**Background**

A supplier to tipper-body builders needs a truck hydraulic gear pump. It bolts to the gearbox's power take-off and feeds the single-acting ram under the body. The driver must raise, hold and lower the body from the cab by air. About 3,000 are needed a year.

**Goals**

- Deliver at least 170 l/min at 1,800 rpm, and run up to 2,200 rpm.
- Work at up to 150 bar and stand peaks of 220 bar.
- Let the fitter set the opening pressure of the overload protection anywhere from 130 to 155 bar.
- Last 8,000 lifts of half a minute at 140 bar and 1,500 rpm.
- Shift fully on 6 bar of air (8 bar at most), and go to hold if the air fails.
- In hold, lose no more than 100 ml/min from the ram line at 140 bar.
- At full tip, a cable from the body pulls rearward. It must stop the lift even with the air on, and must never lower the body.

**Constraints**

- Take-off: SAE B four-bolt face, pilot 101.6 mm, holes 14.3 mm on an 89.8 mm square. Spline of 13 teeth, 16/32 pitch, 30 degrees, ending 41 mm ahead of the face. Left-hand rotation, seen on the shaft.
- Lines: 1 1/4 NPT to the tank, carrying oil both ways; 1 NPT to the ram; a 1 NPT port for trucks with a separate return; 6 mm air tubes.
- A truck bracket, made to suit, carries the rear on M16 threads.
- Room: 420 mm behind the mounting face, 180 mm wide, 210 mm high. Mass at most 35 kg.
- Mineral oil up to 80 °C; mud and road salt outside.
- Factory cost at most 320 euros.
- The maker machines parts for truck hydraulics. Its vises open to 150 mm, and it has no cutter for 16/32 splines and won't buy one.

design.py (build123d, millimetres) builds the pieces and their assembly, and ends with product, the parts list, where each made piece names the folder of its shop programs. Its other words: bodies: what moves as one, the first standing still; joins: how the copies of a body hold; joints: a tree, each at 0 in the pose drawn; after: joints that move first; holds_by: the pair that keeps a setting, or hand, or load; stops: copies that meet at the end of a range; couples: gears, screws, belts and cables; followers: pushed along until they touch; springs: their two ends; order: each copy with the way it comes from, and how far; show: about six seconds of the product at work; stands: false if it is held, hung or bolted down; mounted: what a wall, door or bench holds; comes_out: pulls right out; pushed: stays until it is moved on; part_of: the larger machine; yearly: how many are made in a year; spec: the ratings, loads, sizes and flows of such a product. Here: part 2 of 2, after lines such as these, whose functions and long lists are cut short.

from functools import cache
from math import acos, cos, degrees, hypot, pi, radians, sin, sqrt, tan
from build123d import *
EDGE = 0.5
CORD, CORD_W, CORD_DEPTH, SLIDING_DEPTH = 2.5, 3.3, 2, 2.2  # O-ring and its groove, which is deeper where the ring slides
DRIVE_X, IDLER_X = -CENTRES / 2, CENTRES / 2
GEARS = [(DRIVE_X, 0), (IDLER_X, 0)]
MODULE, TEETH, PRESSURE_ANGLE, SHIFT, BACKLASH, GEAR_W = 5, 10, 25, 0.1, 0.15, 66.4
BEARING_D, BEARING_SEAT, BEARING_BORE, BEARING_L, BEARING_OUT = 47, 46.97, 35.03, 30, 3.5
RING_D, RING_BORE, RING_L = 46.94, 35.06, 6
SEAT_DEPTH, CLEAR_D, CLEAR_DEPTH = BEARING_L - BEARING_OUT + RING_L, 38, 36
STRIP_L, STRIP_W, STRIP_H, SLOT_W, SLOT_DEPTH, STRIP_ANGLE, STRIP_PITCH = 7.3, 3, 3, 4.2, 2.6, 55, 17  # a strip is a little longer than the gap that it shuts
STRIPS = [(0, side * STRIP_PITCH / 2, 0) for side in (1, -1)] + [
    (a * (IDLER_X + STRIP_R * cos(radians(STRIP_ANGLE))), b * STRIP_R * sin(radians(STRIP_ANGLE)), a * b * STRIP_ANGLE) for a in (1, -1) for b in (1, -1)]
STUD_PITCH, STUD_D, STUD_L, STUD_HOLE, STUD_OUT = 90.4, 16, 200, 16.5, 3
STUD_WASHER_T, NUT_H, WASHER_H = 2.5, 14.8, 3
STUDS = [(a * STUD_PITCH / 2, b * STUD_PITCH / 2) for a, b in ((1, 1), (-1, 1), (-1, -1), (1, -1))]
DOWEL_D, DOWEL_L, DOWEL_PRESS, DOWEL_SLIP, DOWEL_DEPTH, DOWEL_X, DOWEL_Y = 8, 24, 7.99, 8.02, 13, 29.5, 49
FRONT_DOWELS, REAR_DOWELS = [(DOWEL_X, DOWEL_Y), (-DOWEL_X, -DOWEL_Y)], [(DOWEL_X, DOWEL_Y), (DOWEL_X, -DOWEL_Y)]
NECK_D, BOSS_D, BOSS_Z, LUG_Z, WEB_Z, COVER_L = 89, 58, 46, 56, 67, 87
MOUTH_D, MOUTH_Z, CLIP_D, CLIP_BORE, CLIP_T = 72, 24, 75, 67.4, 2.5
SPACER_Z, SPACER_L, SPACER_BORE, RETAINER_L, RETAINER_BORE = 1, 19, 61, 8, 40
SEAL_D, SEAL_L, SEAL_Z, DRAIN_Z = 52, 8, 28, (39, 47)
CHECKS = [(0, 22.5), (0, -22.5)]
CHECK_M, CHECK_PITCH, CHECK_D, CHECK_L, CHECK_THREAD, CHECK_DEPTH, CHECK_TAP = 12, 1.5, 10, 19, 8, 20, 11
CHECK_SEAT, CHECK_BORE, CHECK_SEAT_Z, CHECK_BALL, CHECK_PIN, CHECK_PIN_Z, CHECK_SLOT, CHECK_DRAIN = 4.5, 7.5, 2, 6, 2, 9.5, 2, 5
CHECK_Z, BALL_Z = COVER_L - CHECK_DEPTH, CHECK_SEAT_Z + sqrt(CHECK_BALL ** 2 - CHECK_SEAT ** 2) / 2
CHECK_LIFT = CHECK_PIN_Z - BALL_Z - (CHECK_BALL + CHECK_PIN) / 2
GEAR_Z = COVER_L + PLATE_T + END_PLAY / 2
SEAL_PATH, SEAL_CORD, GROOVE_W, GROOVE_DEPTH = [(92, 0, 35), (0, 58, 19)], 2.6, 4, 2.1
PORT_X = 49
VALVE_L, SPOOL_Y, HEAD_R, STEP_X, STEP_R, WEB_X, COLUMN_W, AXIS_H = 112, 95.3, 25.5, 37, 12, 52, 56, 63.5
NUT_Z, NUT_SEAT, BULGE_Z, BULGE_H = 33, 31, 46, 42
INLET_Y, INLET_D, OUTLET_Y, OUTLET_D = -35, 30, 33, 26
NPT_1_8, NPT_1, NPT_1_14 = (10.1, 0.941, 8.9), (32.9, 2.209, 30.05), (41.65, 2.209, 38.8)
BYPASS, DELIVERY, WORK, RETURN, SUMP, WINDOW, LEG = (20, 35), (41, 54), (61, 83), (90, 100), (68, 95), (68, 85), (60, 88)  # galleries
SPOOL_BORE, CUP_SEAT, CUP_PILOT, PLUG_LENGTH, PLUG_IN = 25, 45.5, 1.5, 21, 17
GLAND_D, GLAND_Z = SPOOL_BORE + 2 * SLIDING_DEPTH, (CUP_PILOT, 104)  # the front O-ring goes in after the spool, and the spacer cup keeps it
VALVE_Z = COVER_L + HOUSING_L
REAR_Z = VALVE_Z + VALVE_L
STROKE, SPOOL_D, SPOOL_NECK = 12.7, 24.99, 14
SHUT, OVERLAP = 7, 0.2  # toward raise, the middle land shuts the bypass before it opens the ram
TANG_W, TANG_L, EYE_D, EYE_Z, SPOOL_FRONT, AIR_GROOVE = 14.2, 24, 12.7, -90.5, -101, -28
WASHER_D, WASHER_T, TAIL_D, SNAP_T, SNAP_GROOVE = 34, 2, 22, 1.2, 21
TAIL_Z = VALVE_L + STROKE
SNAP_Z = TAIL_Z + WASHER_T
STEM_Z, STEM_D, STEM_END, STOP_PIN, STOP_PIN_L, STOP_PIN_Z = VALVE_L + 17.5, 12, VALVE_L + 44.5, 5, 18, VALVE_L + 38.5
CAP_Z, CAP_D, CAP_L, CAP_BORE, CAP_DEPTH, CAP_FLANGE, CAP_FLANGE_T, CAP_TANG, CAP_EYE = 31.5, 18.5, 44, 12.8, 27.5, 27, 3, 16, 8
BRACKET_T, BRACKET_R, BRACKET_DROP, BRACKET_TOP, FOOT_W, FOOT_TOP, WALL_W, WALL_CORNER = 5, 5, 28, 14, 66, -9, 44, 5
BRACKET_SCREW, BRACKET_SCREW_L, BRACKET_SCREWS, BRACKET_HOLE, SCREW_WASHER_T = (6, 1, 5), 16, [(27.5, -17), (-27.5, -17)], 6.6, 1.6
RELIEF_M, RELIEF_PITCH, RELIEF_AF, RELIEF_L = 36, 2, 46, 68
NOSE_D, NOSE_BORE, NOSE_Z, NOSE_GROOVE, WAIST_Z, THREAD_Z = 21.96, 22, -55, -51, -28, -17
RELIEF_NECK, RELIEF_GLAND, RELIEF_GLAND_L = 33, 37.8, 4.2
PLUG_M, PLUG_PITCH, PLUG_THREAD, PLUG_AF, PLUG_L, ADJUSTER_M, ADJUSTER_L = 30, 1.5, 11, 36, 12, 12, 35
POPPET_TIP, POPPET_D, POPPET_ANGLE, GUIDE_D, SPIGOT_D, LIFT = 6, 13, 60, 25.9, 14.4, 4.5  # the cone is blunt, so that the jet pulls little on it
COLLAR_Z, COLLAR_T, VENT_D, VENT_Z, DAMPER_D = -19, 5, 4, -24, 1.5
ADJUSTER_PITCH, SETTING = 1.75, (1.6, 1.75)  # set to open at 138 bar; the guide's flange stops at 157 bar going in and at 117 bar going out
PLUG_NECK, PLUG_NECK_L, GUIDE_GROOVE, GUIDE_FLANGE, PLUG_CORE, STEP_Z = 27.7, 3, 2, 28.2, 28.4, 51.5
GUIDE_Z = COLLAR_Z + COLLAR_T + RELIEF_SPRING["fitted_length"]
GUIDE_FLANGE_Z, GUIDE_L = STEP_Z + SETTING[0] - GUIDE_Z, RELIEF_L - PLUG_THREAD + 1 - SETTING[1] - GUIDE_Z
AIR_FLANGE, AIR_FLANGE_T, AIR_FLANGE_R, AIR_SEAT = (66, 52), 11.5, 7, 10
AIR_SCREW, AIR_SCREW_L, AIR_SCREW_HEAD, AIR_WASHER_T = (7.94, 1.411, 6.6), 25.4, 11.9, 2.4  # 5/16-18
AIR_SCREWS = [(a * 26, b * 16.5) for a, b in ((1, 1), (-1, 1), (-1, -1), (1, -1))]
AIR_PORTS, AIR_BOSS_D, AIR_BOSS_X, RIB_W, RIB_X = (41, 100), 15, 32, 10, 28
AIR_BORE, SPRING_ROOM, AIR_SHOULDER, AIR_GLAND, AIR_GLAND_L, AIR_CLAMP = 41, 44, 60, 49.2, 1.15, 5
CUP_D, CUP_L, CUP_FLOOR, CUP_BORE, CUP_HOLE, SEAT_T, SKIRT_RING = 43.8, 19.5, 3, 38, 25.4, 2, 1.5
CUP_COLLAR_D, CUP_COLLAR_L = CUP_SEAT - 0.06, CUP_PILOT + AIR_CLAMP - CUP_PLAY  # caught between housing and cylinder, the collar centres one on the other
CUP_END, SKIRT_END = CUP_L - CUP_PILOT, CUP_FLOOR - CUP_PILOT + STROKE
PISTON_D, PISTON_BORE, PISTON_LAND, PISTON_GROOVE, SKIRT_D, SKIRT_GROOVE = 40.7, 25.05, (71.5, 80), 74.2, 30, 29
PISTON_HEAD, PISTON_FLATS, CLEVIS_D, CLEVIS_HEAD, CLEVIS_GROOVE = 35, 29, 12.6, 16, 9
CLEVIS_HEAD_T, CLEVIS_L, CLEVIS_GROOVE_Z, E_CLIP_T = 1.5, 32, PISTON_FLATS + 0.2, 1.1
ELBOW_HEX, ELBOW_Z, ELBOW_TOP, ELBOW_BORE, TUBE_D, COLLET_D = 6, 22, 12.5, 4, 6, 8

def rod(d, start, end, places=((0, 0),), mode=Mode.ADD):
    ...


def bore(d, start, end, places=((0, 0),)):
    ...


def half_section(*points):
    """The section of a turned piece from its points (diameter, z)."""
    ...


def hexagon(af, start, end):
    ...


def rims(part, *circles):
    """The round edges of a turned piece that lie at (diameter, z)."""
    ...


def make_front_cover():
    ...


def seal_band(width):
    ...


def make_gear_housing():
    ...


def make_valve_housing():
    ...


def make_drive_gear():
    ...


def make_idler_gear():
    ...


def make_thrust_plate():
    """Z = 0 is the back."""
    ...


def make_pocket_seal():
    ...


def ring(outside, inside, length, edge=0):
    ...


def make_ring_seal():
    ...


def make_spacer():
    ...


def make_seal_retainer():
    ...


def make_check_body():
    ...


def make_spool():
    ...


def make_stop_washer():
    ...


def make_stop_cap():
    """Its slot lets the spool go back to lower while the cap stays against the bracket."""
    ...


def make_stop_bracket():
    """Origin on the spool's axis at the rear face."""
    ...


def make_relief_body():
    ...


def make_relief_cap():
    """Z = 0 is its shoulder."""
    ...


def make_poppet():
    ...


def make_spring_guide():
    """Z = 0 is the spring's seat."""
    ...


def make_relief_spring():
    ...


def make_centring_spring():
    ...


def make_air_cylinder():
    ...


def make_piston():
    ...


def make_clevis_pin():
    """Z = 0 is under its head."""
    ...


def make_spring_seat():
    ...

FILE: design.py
def make_spacer_cup():
    with BuildPart() as cup:
        rod(CUP_COLLAR_D, 0, CUP_COLLAR_L)
        rod(CUP_D, 0, CUP_L)
        bore(CUP_BORE, CUP_FLOOR, CUP_L)
        bore(CUP_HOLE, 0, CUP_L)
        chamfer(rims(cup, (CUP_D, CUP_L)), EDGE)
    return cup.part


# Bought parts
def o_ring(inside, cord):
    with BuildPart() as seal:
        Torus((inside + cord) / 2, cord / 2)
    return seal.part


def snap_ring(outside, inside, thickness, gap):
    # Circlips are drawn at an even width and without their lugs
    with BuildPart() as clip:
        add(ring(outside, inside, thickness))
        Box(outside, gap, 3 * thickness, align=(Align.MIN, Align.CENTER, Align.CENTER), mode=Mode.SUBTRACT)
    return clip.part


def socket_screw(d, length, head_d, af):
    with BuildPart() as screw:
        rod(d, -length, 0)
        if head_d:
            rod(head_d, 0, d)
        top = d if head_d else 0
        chamfer(rims(screw, (d, -length), (head_d, d)), 0.6)
        with BuildSketch(Plane.XY.offset(top)):
            RegularPolygon(af / 2, 6, major_radius=False)
        extrude(amount=-0.55 * d, mode=Mode.SUBTRACT)
    return screw.part


def nut(d, af, height):
    with BuildPart() as part:
        add(hexagon(af, 0, height))
        bore(d, 0, height)
    return part.part


def dowel(d, start, end, edge):
    with BuildPart() as pin:
        rod(d, start, end)
        chamfer(pin.edges().filter_by(GeomType.CIRCLE), edge)
    return pin.part


def make_shaft_seal():
    with BuildPart() as seal:
        revolve(half_section((SEAL_D, 0), (SEAL_D, SEAL_L), (SEAL_D - 4, SEAL_L), (SEAL_D - 4, 2.5), (37, 2.5), (37, SEAL_L - 1), (33, SEAL_L - 1), (31.2, SEAL_L - 2.5), (33, 2), (33, 0)), Axis.Z)
    return seal.part


def make_body_seal():
    with BuildPart() as seal:
        extrude(seal_band(SEAL_CORD), SEAL_CORD, (0, 0, 1))
    return seal.part


def make_elbow_stem():
    """Z = 0 is the port's mouth."""
    with BuildPart() as stem:
        rod(NPT_1_8[0], -7, 1)
        add(hexagon(13, 1, ELBOW_HEX))
        rod(7, ELBOW_HEX, ELBOW_HEX + 7)
        bore(ELBOW_BORE, -7, ELBOW_HEX + 7)
    return stem.part


def make_elbow_body():
    with BuildPart() as body:
        revolve(half_section((0, ELBOW_HEX), (12, ELBOW_HEX), (12, ELBOW_HEX + 8), (9, ELBOW_HEX + 9), (9, ELBOW_Z), (0, ELBOW_Z)), Axis.Z)
        upright = Plane(origin=(0, 0, ELBOW_Z), z_dir=(0, 1, 0))
        revolve(upright * half_section((0, -5), (7.6, -5), (9.6, -4), (9.6, 2), (12.6, 3), (12.6, ELBOW_TOP), (0, ELBOW_TOP)), Axis(upright.origin, upright.z_dir))
        bore(7, ELBOW_HEX, ELBOW_HEX + 7)
        bore(ELBOW_BORE, ELBOW_HEX, ELBOW_Z)
        socket = half_section((0, -2.5), (TUBE_D, -2.5), (TUBE_D, ELBOW_TOP - 5), (COLLET_D, ELBOW_TOP - 5), (COLLET_D, ELBOW_TOP), (0, ELBOW_TOP))
        revolve(upright * socket, Axis(upright.origin, upright.z_dir), mode=Mode.SUBTRACT)
    return body.part


def make_elbow_collet():
    with BuildPart() as collet:
        rod(COLLET_D, -7, 0)
        rod(14, 0, 2)
        fillet(rims(collet, (14, 2)), 0.8)
        bore(TUBE_D, -7, 2)
    return collet.part


# The pump's axes in the product: its Z is the product's y
PUMP = Plane(origin=(0, 0, AXIS_H), x_dir=(-1, 0, 0), z_dir=(0, 1, 0)).location
SPOOL = PUMP * Pos(0, SPOOL_Y, VALVE_Z)
TAIL = SPOOL * Pos(0, 0, VALVE_L)
AIR = SPOOL * Rot(0, 180, 0)
RELIEF = PUMP * Pos(0, OUTLET_Y, REAR_Z)
PLATES = [PUMP * Pos(0, 0, COVER_L), PUMP * Pos(0, 0, VALVE_Z) * Rot(0, 180, 0)]
ELBOWS = [AIR * Pos(AIR_BOSS_X, 0, z) * Rot(0, 90, 0) for z in AIR_PORTS]
ACROSS, UPRIGHT = Rot(0, 90, 0), Rot(-90, 0, 0)
NUTS_Z = VALVE_Z + NUT_Z + STUD_WASHER_T


def at(place, x=0, y=0, z=0):
    return list((place * Pos(x, y, z)).position)


def copies(name, *numbers):
    return [f"{name}-{n}" for n in numbers]


if __name__ == "__main__":
    plate, strip, ring_seal, check, seat = make_thrust_plate(), make_pocket_seal(), make_ring_seal(), make_check_body(), make_spring_seat()
    bearing, body_seal, spool_seal = ring(BEARING_D, BEARING_BORE, BEARING_L, 0.3), make_body_seal(), o_ring(25, CORD)
    stud, big_nut = dowel(STUD_D, -STUD_L, 0, 0.6), nut(STUD_D, 24, NUT_H)
    stem, elbow, collet = make_elbow_stem(), make_elbow_body(), make_elbow_collet()
    assembly = Compound(children=[
        PUMP * make_front_cover(),  # Front cover-1
        PUMP * Pos(0, 0, COVER_L) * make_gear_housing(),  # Gear housing-1
        PUMP * Pos(0, 0, VALVE_Z) * make_valve_housing(),  # Valve housing-1
        PUMP * Pos(DRIVE_X, 0, 0) * make_drive_gear(),  # Drive gear-1
        PUMP * Pos(IDLER_X, 0, GEAR_Z) * Rot(0, 0, 180 / TEETH) * make_idler_gear(),  # Idler gear-1
        *[PUMP * Pos(x, y, z - DOWEL_L / 2) * dowel(DOWEL_D, 0, DOWEL_L, 0.8) for z, pair in ((COVER_L, FRONT_DOWELS), (VALVE_Z, REAR_DOWELS)) for x, y in pair],  # Dowel
        *[place * plate for place in PLATES],  # Thrust plate
        *[place * Pos(x, y, SLOT_DEPTH / 2) * Rot(0, 0, turn) * strip for place in PLATES for x, y, turn in STRIPS],  # Pocket seal
        *[PUMP * Pos(x, y, z) * bearing for z in (COVER_L + BEARING_OUT - BEARING_L, VALVE_Z - BEARING_OUT) for x, y in GEARS],  # Roller bearing
        PUMP * Pos(DRIVE_X, 0, COVER_L - SEAT_DEPTH) * ring_seal,  # Ring seal-1
        *[PUMP * Pos(x, y, VALVE_Z + SEAT_DEPTH - RING_L) * ring_seal for x, y in GEARS],  # Ring seal
        *[PUMP * Pos(0, 0, z - SEAL_CORD / 2) * body_seal for z in (COVER_L + GROOVE_DEPTH / 2, VALVE_Z - GROOVE_DEPTH / 2)],  # Body seal
        *[PUMP * Pos(x, y, CHECK_Z) * check for x, y in CHECKS],  # Check body
        *[PUMP * Pos(x, y, CHECK_Z + BALL_Z) * Sphere(CHECK_BALL / 2) for x, y in CHECKS],  # Check ball
        *[PUMP * Pos(x - CHECK_D / 2, y, CHECK_Z + CHECK_PIN_Z) * ACROSS * dowel(CHECK_PIN, 0, CHECK_D, 0.2) for x, y in CHECKS],  # Check pin
        PUMP * Pos(DRIVE_X, 0, SEAL_Z) * make_shaft_seal(),  # Shaft seal-1
        PUMP * Pos(DRIVE_X, 0, SPACER_Z + SPACER_L) * make_seal_retainer(),  # Seal retainer-1
        PUMP * Pos(DRIVE_X, 0, SPACER_Z) * make_spacer(),  # Spacer-1
        PUMP * Pos(DRIVE_X, 0, SPACER_Z - CLIP_T) * snap_ring(CLIP_D, CLIP_BORE, CLIP_T, 14),  # Retaining ring-1
        *[PUMP * Pos(x, y, LUG_Z - STUD_OUT + STUD_L) * stud for x, y in STUDS],  # Stud
        *[PUMP * Pos(x, y, VALVE_Z + NUT_Z) * ring(28, 17, STUD_WASHER_T) for x, y in STUDS],  # Stud washer
        *[PUMP * Pos(x, y, z) * Rot(0, 0, 30) * big_nut for z in (NUTS_Z, NUTS_Z + NUT_H + 2 * WASHER_H) for x, y in STUDS],  # Nut
        *[PUMP * Pos(x, y, NUTS_Z + NUT_H + k * WASHER_H) * ring(30, 17, WASHER_H) for k in (0, 1) for x, y in STUDS],  # Bracket washer
        SPOOL * make_spool(),  # Spool-1
        *[SPOOL * Pos(0, 0, z + CORD_W / 2) * spool_seal for z in GLAND_Z],  # Spool seal
        SPOOL * Pos(0, 0, TAIL_Z) * make_stop_washer(),  # Stop washer-1
        SPOOL * Pos(0, 0, SNAP_Z) * snap_ring(27, SNAP_GROOVE, SNAP_T, 5),  # Spool ring-1
        TAIL * Pos(0, 0, CAP_Z) * make_stop_cap(),  # Stop cap-1
        SPOOL * Pos(-STOP_PIN_L / 2, 0, STOP_PIN_Z) * ACROSS * ring(STOP_PIN, 3, STOP_PIN_L, 0.4),  # Stop pin-1
        TAIL * make_stop_bracket(),  # Stop bracket-1
        *[TAIL * Pos(x, y, BRACKET_T) * ring(9.9, 6.1, SCREW_WASHER_T) for x, y in BRACKET_SCREWS],  # Screw washer
        *[TAIL * Pos(x, y, BRACKET_T + SCREW_WASHER_T) * socket_screw(BRACKET_SCREW[0], BRACKET_SCREW_L, 10, 5) for x, y in BRACKET_SCREWS],  # Bracket screw
        TAIL * Pos(-PORT_X, 0, PLUG_LENGTH - PLUG_IN) * socket_screw(NPT_1[0], PLUG_LENGTH, 0, 16),  # Return plug-1
        RELIEF * make_relief_body(),  # Relief body-1
        RELIEF * Pos(0, 0, NOSE_GROOVE + CORD_W / 2) * o_ring(18, CORD),  # Nose seal-1
        RELIEF * Pos(0, 0, -RELIEF_GLAND_L / 2) * o_ring(RELIEF_NECK, 3),  # Relief seal-1
        RELIEF * make_poppet(),  # Poppet-1
        RELIEF * Pos(0, 0, COLLAR_Z + COLLAR_T) * make_relief_spring(),  # Relief spring-1
        RELIEF * Pos(0, 0, GUIDE_Z) * make_spring_guide(),  # Spring guide-1
        RELIEF * Pos(0, 0, GUIDE_Z + GUIDE_GROOVE + CORD_W / 2) * o_ring(22, CORD),  # Guide seal-1
        RELIEF * Pos(0, 0, RELIEF_L) * make_relief_cap(),  # Relief cap-1
        RELIEF * Pos(0, 0, GUIDE_Z + GUIDE_L + ADJUSTER_L) * socket_screw(ADJUSTER_M, ADJUSTER_L, 0, 6),  # Adjuster-1
        RELIEF * Pos(0, 0, RELIEF_L + PLUG_L) * nut(ADJUSTER_M, 18, 6),  # Locknut-1
        AIR * make_air_cylinder(),  # Air cylinder-1
        AIR * Pos(0, 0, -CUP_PILOT) * make_spacer_cup(),  # Spacer cup-1
        AIR * Pos(0, 0, AIR_GLAND_L / 2) * o_ring(45, 1.5),  # Flange seal-1
        AIR * make_piston(),  # Piston-1
        AIR * Pos(0, 0, PISTON_GROOVE + CORD_W / 2) * o_ring(36, CORD),  # Piston seal-1
        SPOOL * Pos(0, 0, AIR_GROOVE + CORD_W / 2) * o_ring(21, CORD),  # Groove seal-1
        *[AIR * Pos(0, 0, z) * seat for z in (AIR_SHOULDER - SEAT_T, CUP_END)],  # Spring seat
        AIR * Pos(0, 0, CUP_END + SEAT_T) * make_centring_spring(),  # Centring spring-1
        AIR * Pos(0, 0, CUP_END - SKIRT_RING) * snap_ring(33.6, SKIRT_GROOVE, SKIRT_RING, 6),  # Stop ring-1
        AIR * Pos(-PISTON_FLATS / 2, 0, -EYE_Z) * ACROSS * make_clevis_pin(),  # Clevis pin-1
        AIR * Pos(CLEVIS_GROOVE_Z - PISTON_FLATS / 2, 0, -EYE_Z) * ACROSS * Rot(0, 0, 90) * snap_ring(18.5, CLEVIS_GROOVE, E_CLIP_T, 7.6),  # Clip-1
        *[AIR * Pos(x, y, AIR_SEAT) * ring(12, 8.2, AIR_WASHER_T) for x, y in AIR_SCREWS],  # Lock washer
        *[AIR * Pos(x, y, AIR_SEAT + AIR_WASHER_T) * socket_screw(AIR_SCREW[0], AIR_SCREW_L, AIR_SCREW_HEAD, 6.35) for x, y in AIR_SCREWS],  # Cylinder screw
        *[place * stem for place in ELBOWS],  # Elbow stem
        *[place * elbow for place in ELBOWS],  # Elbow body
        *[place * Pos(0, ELBOW_TOP, ELBOW_Z) * UPRIGHT * ring(13.4, COLLET_D, 2) for place in ELBOWS],  # Elbow guide
        *[place * Pos(0, ELBOW_TOP + 2, ELBOW_Z) * UPRIGHT * collet for place in ELBOWS],  # Elbow collet
    ])

IRON, STEEL, GEAR_STEEL, PAINT = "cast iron GJL-300", "free-cutting steel 11SMnPb30", "case-hardening steel 20MnCr5", "#4c494b paint"
MADE = {"Front cover": (IRON, "#524b47 paint"), "Gear housing": (IRON, PAINT), "Valve housing": (IRON, PAINT),
        "Drive gear": (GEAR_STEEL, "steel"), "Idler gear": (GEAR_STEEL, "steel"), "Thrust plate": ("bronze CuSn12", "bronze"),
        "Pocket seal": ("rubber NBR", "black rubber"), "Ring seal": ("bronze CuSn12", "bronze"), "Check body": (STEEL, "steel"),
        "Seal retainer": (STEEL, "zinc steel"), "Spacer": (STEEL, "zinc steel"), "Spool": ("alloy steel 42CrMo4", "nickel"),
        "Stop washer": ("steel DC01", "zinc steel"), "Stop cap": (STEEL, "zinc steel"), "Stop bracket": ("mild steel S235", "black paint"),
        "Relief body": ("steel C45", "blackened steel"), "Relief cap": (STEEL, "zinc steel"), "Poppet": ("alloy steel 42CrMo4", "steel"),
        "Spring guide": (STEEL, "steel"), "Relief spring": ("spring steel", "steel"), "Air cylinder": ("aluminium A356", "#403d42 paint"),
        "Spacer cup": ("aluminium 6061-T6", "aluminium"), "Piston": ("aluminium 6061-T6", "aluminium"), "Spring seat": ("steel DC01", "zinc steel"),
        "Centring spring": ("spring steel", "steel"), "Clevis pin": (STEEL, "zinc steel")}
RUBBER = {"material": "rubber NBR", "finish": "black rubber"}
CLIP = {"material": "spring steel", "finish": "blackened steel", "flexible": True}
BLACK = {"finish": "blackened steel"}
ELBOW = "push-in swivel elbow 6 mm x 1/8 NPT"


def thread(size, start, end, x=0, y=0, male=True):
    return {"male": male, "d": size[0], "pitch": size[1], "from": [x, y, start], "to": [x, y, end]}


def slide(name, body, place, low, high):
    return {"name": name, "type": "slide", "on": "frame", "moves": body, "at": at(place), "axis": AFT, "range": [low, high]}


def put(what, way, travel):
    return {"put": [what] if isinstance(what, str) else what, "from": way, "travel": travel}


THREADS = {
    "Front cover": [thread((CHECK_M, CHECK_PITCH), COVER_L, COVER_L - CHECK_TAP, x, y, False) for x, y in CHECKS],
    "Check body": [thread((CHECK_M, CHECK_PITCH), CHECK_L - CHECK_THREAD, CHECK_L)],
    "Valve housing": [thread((RELIEF_M, RELIEF_PITCH), VALVE_L - RELIEF_GLAND_L, SUMP[1], 0, OUTLET_Y, False)],
    "Relief body": [thread((RELIEF_M, RELIEF_PITCH), THREAD_Z, -RELIEF_GLAND_L), thread((PLUG_M, PLUG_PITCH), RELIEF_L, RELIEF_L - PLUG_THREAD, male=False)],
    "Relief cap": [thread((PLUG_M, PLUG_PITCH), 1 - PLUG_THREAD, -PLUG_NECK_L), thread((ADJUSTER_M, ADJUSTER_PITCH), 1 - PLUG_THREAD, PLUG_L, male=False)],
}
FORE, AFT, LEFT, RIGHT, DOWN = [0, -1, 0], [0, 1, 0], [-1, 0, 0], [1, 0, 0], [0, 0, -1]
INLET, PUMPED, RAM = at(PUMP, 0, INLET_Y, REAR_Z - 3), at(PUMP, 0, OUTLET_Y, GEAR_Z + GEAR_W / 2), at(TAIL, PORT_X, 0, -3)

product = {
    "name": "Truck dump pump with air shift",
    "yearly": 3000,
    "part_of": "tipper truck",
    "stands": False,
    "mounted": ["Front cover-1"],  # a bracket of the truck's, between the double nuts, also carries the rear
    "pieces": {
        **{name: {"folder": name.lower().replace(" ", "_"), "material": material, "finish": finish, "threads": THREADS.get(name, [])} for name, (material, finish) in MADE.items()},
        "Roller bearing": {"bought": "needle roller bearing RNA 6906, 35 x 47 x 30", "material": "bearing steel 100Cr6", "finish": "steel", "grams": 130},
        "Dowel": {"bought": "hardened dowel pin ISO 8734 8 x 24", "material": "bearing steel 100Cr6", "finish": "steel"},
        "Body seal": {"bought": "square-section ring 107.6 x 2.6 NBR", **RUBBER},
        "Shaft seal": {"bought": "pressure-rated radial shaft seal 32 x 52 x 8 NBR, 5 bar", **RUBBER},
        "Check ball": {"bought": "BALL 6"},
        "Check pin": {"bought": "ISO2338 2x10"},
        "Retaining ring": {"bought": "circlip for bore 72 x 2.5", **CLIP},
        "Stud": {"bought": "ROD M16x200", "material": "alloy steel 42CrMo4", **BLACK},  # a grade 10.9 stud, threaded at its ends only
        "Stud washer": {"bought": "hardened washer ISO 7092 M16", "material": "steel C45", **BLACK},
        "Nut": {"bought": "ISO4032 M16", "finish": PAINT},
        "Bracket washer": {"bought": "ISO7089 M16", "finish": "zinc steel"},
        "Spool seal": {"bought": "ORING 25x2.5", **RUBBER},
        "Spool ring": {"bought": "circlip for shaft 22 x 1.2", **CLIP},
        "Stop pin": {"bought": "spring pin ISO 8752 5 x 18", "material": "spring steel", **BLACK},
        "Screw washer": {"bought": "spring lock washer DIN 7980 M6", "material": "spring steel", **BLACK},
        "Bracket screw": {"bought": "ISO4762 M6x16", **BLACK},
        "Return plug": {"bought": "socket plug 1 NPT", "material": "mild steel S235", "finish": "yellow zinc", "threads": [thread(NPT_1, 0, -PLUG_LENGTH)]},
        "Nose seal": {"bought": "ORING 18x2.5", **RUBBER},
        "Relief seal": {"bought": "ORING 33x3", **RUBBER},
        "Guide seal": {"bought": "ORING 22x2.5", **RUBBER},
        "Adjuster": {"bought": "ISO4026 M12x35", **BLACK},
        "Locknut": {"bought": "ISO4035 M12"},
        "Flange seal": {"bought": "ORING 45x1.5", **RUBBER},
        "Piston seal": {"bought": "ORING 36x2.5", **RUBBER},
        "Groove seal": {"bought": "ORING 21x2.5", **RUBBER},
        "Stop ring": {"bought": "flat-wire snap ring for shaft 30 x 1.5", **CLIP},
        "Clip": {"bought": "DIN6799 9"},
        "Lock washer": {"bought": "high-collar lock washer 5/16", "material": "spring steel", **BLACK},  # split washers are drawn as closed rings
        "Cylinder screw": {"bought": "socket cap screw 5/16-18 x 1", "material": "alloy steel 42CrMo4", **BLACK, "threads": [thread(AIR_SCREW, 0, -AIR_SCREW_L)]},
        "Elbow stem": {"bought": ELBOW, "material": "brass C360", "finish": "nickel", "threads": [thread(NPT_1_8, 1, -7)]},
        "Elbow body": {"bought": ELBOW, "material": "PBT-GF30", "finish": "#2c2c2e plastic"},
        "Elbow guide": {"bought": ELBOW, "material": "brass C360", "finish": "nickel"},
        "Elbow collet": {"bought": ELBOW, "material": "acetal (POM)", "finish": "#ff5a36 plastic"},
    },
    "bodies": {
        "frame": [], "drive gear": ["Drive gear-1"], "idler gear": ["Idler gear-1"],
        "spool": ["Spool-1", "Stop washer-1", "Spool ring-1", "Stop pin-1", "Groove seal-1", "Piston-1", "Piston seal-1", "Stop ring-1", "Clevis pin-1", "Clip-1"],
        "front seat": ["Spring seat-1"], "rear seat": ["Spring seat-2"], "cap": ["Stop cap-1"],
        "upper ball": ["Check ball-1"], "lower ball": ["Check ball-2"], "poppet": ["Poppet-1"], "guide": ["Spring guide-1", "Guide seal-1"], "adjuster": ["Adjuster-1"], "locknut": ["Locknut-1"],
    },
    "joins": [
        *[[bearing, "Front cover-1", "press"] for bearing in copies("Roller bearing", 1, 2)],
        *[[bearing, "Valve housing-1", "press"] for bearing in copies("Roller bearing", 3, 4)],
        *[[pin, "Gear housing-1", "press"] for pin in copies("Dowel", 1, 2, 3, 4)],
        *[[f"Check pin-{n}", f"Check body-{n}", "press"] for n in (1, 2)],
        ["Shaft seal-1", "Front cover-1", "press"], ["Stop pin-1", "Spool-1", "press"],  # both are sold oversize, and drawn at the size of their bores
        ["Retaining ring-1", "Front cover-1", "snap"], ["Spool ring-1", "Spool-1", "snap"], ["Stop ring-1", "Piston-1", "snap"], ["Clip-1", "Clevis pin-1", "snap"],
    ],
    "joints": [
        {"name": "drive", "type": "hinge", "on": "frame", "moves": "drive gear", "at": at(PUMP, DRIVE_X, 0, GEAR_Z), "axis": FORE},
        {"name": "idler", "type": "hinge", "on": "frame", "moves": "idler gear", "at": at(PUMP, IDLER_X, 0, GEAR_Z), "axis": FORE},
        slide("spool", "spool", SPOOL, -STROKE, STROKE),  # raise, hold at 0, lower
        slide("front seat", "front seat", AIR, 0, STROKE),
        slide("rear seat", "rear seat", AIR, -STROKE, 0),
        slide("cap", "cap", TAIL, -STROKE, 0),  # it floats on its pin; the truck's limit cable pulls it back, and the spool with it
        {**slide("poppet", "poppet", RELIEF, 0, LIFT), "holds_by": "load"},
        *[{**slide(name, name, PUMP * Pos(x, y, CHECK_Z), 0, CHECK_LIFT), "holds_by": "load"} for name, (x, y) in zip(("upper ball", "lower ball"), CHECKS)],
        slide("guide", "guide", RELIEF, -SETTING[0], SETTING[1]),
        {"name": "locknut", "type": "screw", "on": "adjuster", "moves": "locknut", "at": at(RELIEF), "axis": AFT, "pitch": ADJUSTER_PITCH, "range": [0, 7 * 360], "comes_out": True},
        # The screw sets the valve over the guide's travel; further out, the guide lies on the cap and the screw runs free
        {"name": "setting", "type": "screw", "on": "frame", "moves": "adjuster", "at": at(RELIEF), "axis": AFT, "pitch": ADJUSTER_PITCH,
         "range": [-360 * SETTING[0] / ADJUSTER_PITCH, 21 * 360], "after": {"locknut": 720}, "comes_out": True, "holds_by": ["Locknut-1", "Relief cap-1"]},
    ],
    "stops": [
        {"joint": "spool", "at": -STROKE, "between": ["Stop washer-1", "Valve housing-1"]},
        {"joint": "spool", "at": STROKE, "between": ["Piston-1", "Spacer cup-1"]},
        {"joint": "poppet", "at": 0, "between": ["Poppet-1", "Relief body-1"]},
        {"joint": "poppet", "at": LIFT, "between": ["Poppet-1", "Spring guide-1"]},
        {"joint": "guide", "at": -SETTING[0], "between": ["Spring guide-1", "Relief body-1"]},
        {"joint": "guide", "at": SETTING[1], "between": ["Spring guide-1", "Relief cap-1"]},
    ],
    "couples": [{"follows": "idler", "drive": "drive", "ratio": -1, "between": ["Idler gear-1", "Drive gear-1"]}],
    "followers": [
        {"joint": "front seat", "between": ["Spring seat-1", "Piston-1"], "toward": -1},
        {"joint": "rear seat", "between": ["Spring seat-2", "Stop ring-1"], "toward": 1},
        {"joint": "cap", "between": ["Stop cap-1", "Stop pin-1"], "pushed": True},
        {"joint": "guide", "between": ["Spring guide-1", "Adjuster-1"], "toward": 1},
    ],
    "springs": [
        {"copy": "Centring spring-1", "from": ["rear seat", at(AIR, z=CUP_END + SEAT_T)], "to": ["front seat", at(AIR, z=AIR_SHOULDER - SEAT_T)]},
        {"copy": "Relief spring-1", "from": ["poppet", at(RELIEF, z=COLLAR_Z + COLLAR_T)], "to": ["guide", at(RELIEF, z=GUIDE_Z)]},
    ],
    "order": [
        {"put": ["Front cover-1"]},
        *[step for n in (1, 2) for step in (
            {"group": f"check {n}", "steps": [{"put": [f"Check body-{n}"]}, put(f"Check ball-{n}", AFT, 25), put(f"Check pin-{n}", RIGHT, 15)]},
            put(f"@check {n}", AFT, 30))],
        put("Ring seal-1", AFT, 45), put(copies("Roller bearing", 1, 2), AFT, 40),
        {"group": "front plate", "steps": [{"put": ["Thrust plate-1"]}, put(copies("Pocket seal", *range(1, 7)), FORE, 10)]},
        put("@front plate", AFT, 20), put("Drive gear-1", AFT, 150), put("Idler gear-1", AFT, 160),
        {"group": "gear housing", "steps": [{"put": ["Gear housing-1"]}, put(copies("Dowel", 1, 2), FORE, 20), put(copies("Dowel", 3, 4), AFT, 20),
                                            put("Body seal-1", FORE, 10), put("Body seal-2", AFT, 10)]},
        put("@gear housing", AFT, 130),
        {"group": "rear plate", "steps": [{"put": ["Thrust plate-2"]}, put(copies("Pocket seal", *range(7, 13)), AFT, 10)]},
        put("@rear plate", AFT, 55),
        {"group": "valve housing", "steps": [{"put": ["Valve housing-1"]}, put(copies("Ring seal", 2, 3), FORE, 45), put(copies("Roller bearing", 3, 4), FORE, 40),
                                             put("Spool seal-2", AFT, 15)]},
        put("@valve housing", AFT, 50),
        put(copies("Stud", 1, 2, 3, 4), AFT, 240), put(copies("Stud washer", 1, 2, 3, 4), AFT, 90), put(copies("Nut", 1, 2, 3, 4), AFT, 90),
        put(copies("Bracket washer", 1, 2, 3, 4), AFT, 80), put(copies("Bracket washer", 5, 6, 7, 8), AFT, 80), put(copies("Nut", 5, 6, 7, 8), AFT, 80),
        put("Shaft seal-1", FORE, 85), put("Seal retainer-1", FORE, 75), put("Spacer-1", FORE, 70), put("Retaining ring-1", FORE, 50),
        {"group": "guide", "steps": [{"put": ["Spring guide-1"]}, put("Guide seal-1", AFT, 15)]},
        {"group": "relief valve", "steps": [
            {"put": ["Relief body-1"]}, put("Relief seal-1", FORE, 60), put("Nose seal-1", FORE, 15), put("Poppet-1", AFT, 125), put("Relief spring-1", AFT, 90),
            put("@guide", AFT, 60), put("Relief cap-1", AFT, 20), put("Adjuster-1", AFT, 35), put("Locknut-1", AFT, 20)]},
        put("@relief valve", AFT, 135), put("Return plug-1", AFT, 25),
        put("Spool-1", FORE, 380), put("Stop washer-1", AFT, 35), put("Spool ring-1", AFT, 35),
        put("Stop cap-1", AFT, 30), put("Stop pin-1", RIGHT, 30), put("Stop bracket-1", AFT, 85),
        put(copies("Screw washer", 1, 2), AFT, 85), put(copies("Bracket screw", 1, 2), AFT, 90),
        put("Spool seal-1", FORE, 115), put("Spacer cup-1", FORE, 110), put("Flange seal-1", FORE, 110), put("Groove seal-1", FORE, 85),
        {"group": "piston", "steps": [{"put": ["Piston-1"]}, put("Piston seal-1", FORE, 35), put("Spring seat-1", AFT, 50), put("Centring spring-1", AFT, 50),
                                      put("Spring seat-2", AFT, 15), put("Stop ring-1", AFT, 15)]},
        put("@piston", FORE, 95), put("Clevis pin-1", LEFT, 40), put("Clip-1", DOWN, 18), put("Air cylinder-1", FORE, 110),
        put(copies("Lock washer", 1, 2, 3, 4), FORE, 115), put(copies("Cylinder screw", 1, 2, 3, 4), FORE, 140),
        *[put([f"Elbow {part}-{n}" for part in ("stem", "body", "guide", "collet")], RIGHT, 20) for n in (1, 2)],
    ],
    "show": [
        {"move": {"drive": 360}, "seconds": 1, "steady": True},
        {"move": {"drive": 720, "spool": -STROKE}, "seconds": 1, "steady": True},
        {"move": {"drive": 1080, "poppet": LIFT}, "seconds": 1, "steady": True},
        {"move": {"drive": 1440, "spool": 0, "poppet": 0}, "seconds": 1, "steady": True},
        {"move": {"drive": 1800, "spool": STROKE}, "seconds": 1, "steady": True},
        {"move": {"drive": 2160, "spool": 0}, "seconds": 1, "steady": True},
    ],
    "spec": {
        "size": [160, 420, 190], "grams": 31000,
        "mates": [["Front cover-1", "SAE B pump"], ["Front cover-1", "PCD 127"], ["Valve housing-1", "1 1/4 NPT"], ["Valve housing-1", "1 NPT"], ["Air cylinder-1", "1/8 NPT"],
                  ["Elbow collet-1", "push-in 6"], ["Elbow collet-2", "push-in 6"]],
        "loads": [{"joint": "drive", "newton_metres": 357}, {"in": "Gear housing-1", "bar": 200}, {"in": "Air cylinder-1", "bar": 8}],
        "work": [{"drive": "spool", "by": "fluid", "out": "spool", "travel": 2 * STROKE, "rated": 430}],
        "flows": [
            {"of": "mineral oil", "bar": 1, "in": INLET, "out": at(PUMP, 0, INLET_Y, GEAR_Z + GEAR_W / 2), "bore": 25},
            {"of": "mineral oil", "bar": 200, "in": PUMPED, "out": RAM, "open": {"spool": -STROKE}, "shut": {"spool": 0}},
            {"of": "mineral oil", "bar": 200, "in": RAM, "out": INLET, "open": {"spool": STROKE}, "shut": {"spool": 0}},
            {"of": "mineral oil", "bar": 200, "in": RAM, "out": INLET, "open": {"spool": STROKE}, "shut": {"spool": -SHUT}},
            {"of": "mineral oil", "bar": 200, "in": PUMPED, "out": INLET, "open": {"spool": 0}, "shut": {"spool": -STROKE}},
        ],
    },
}
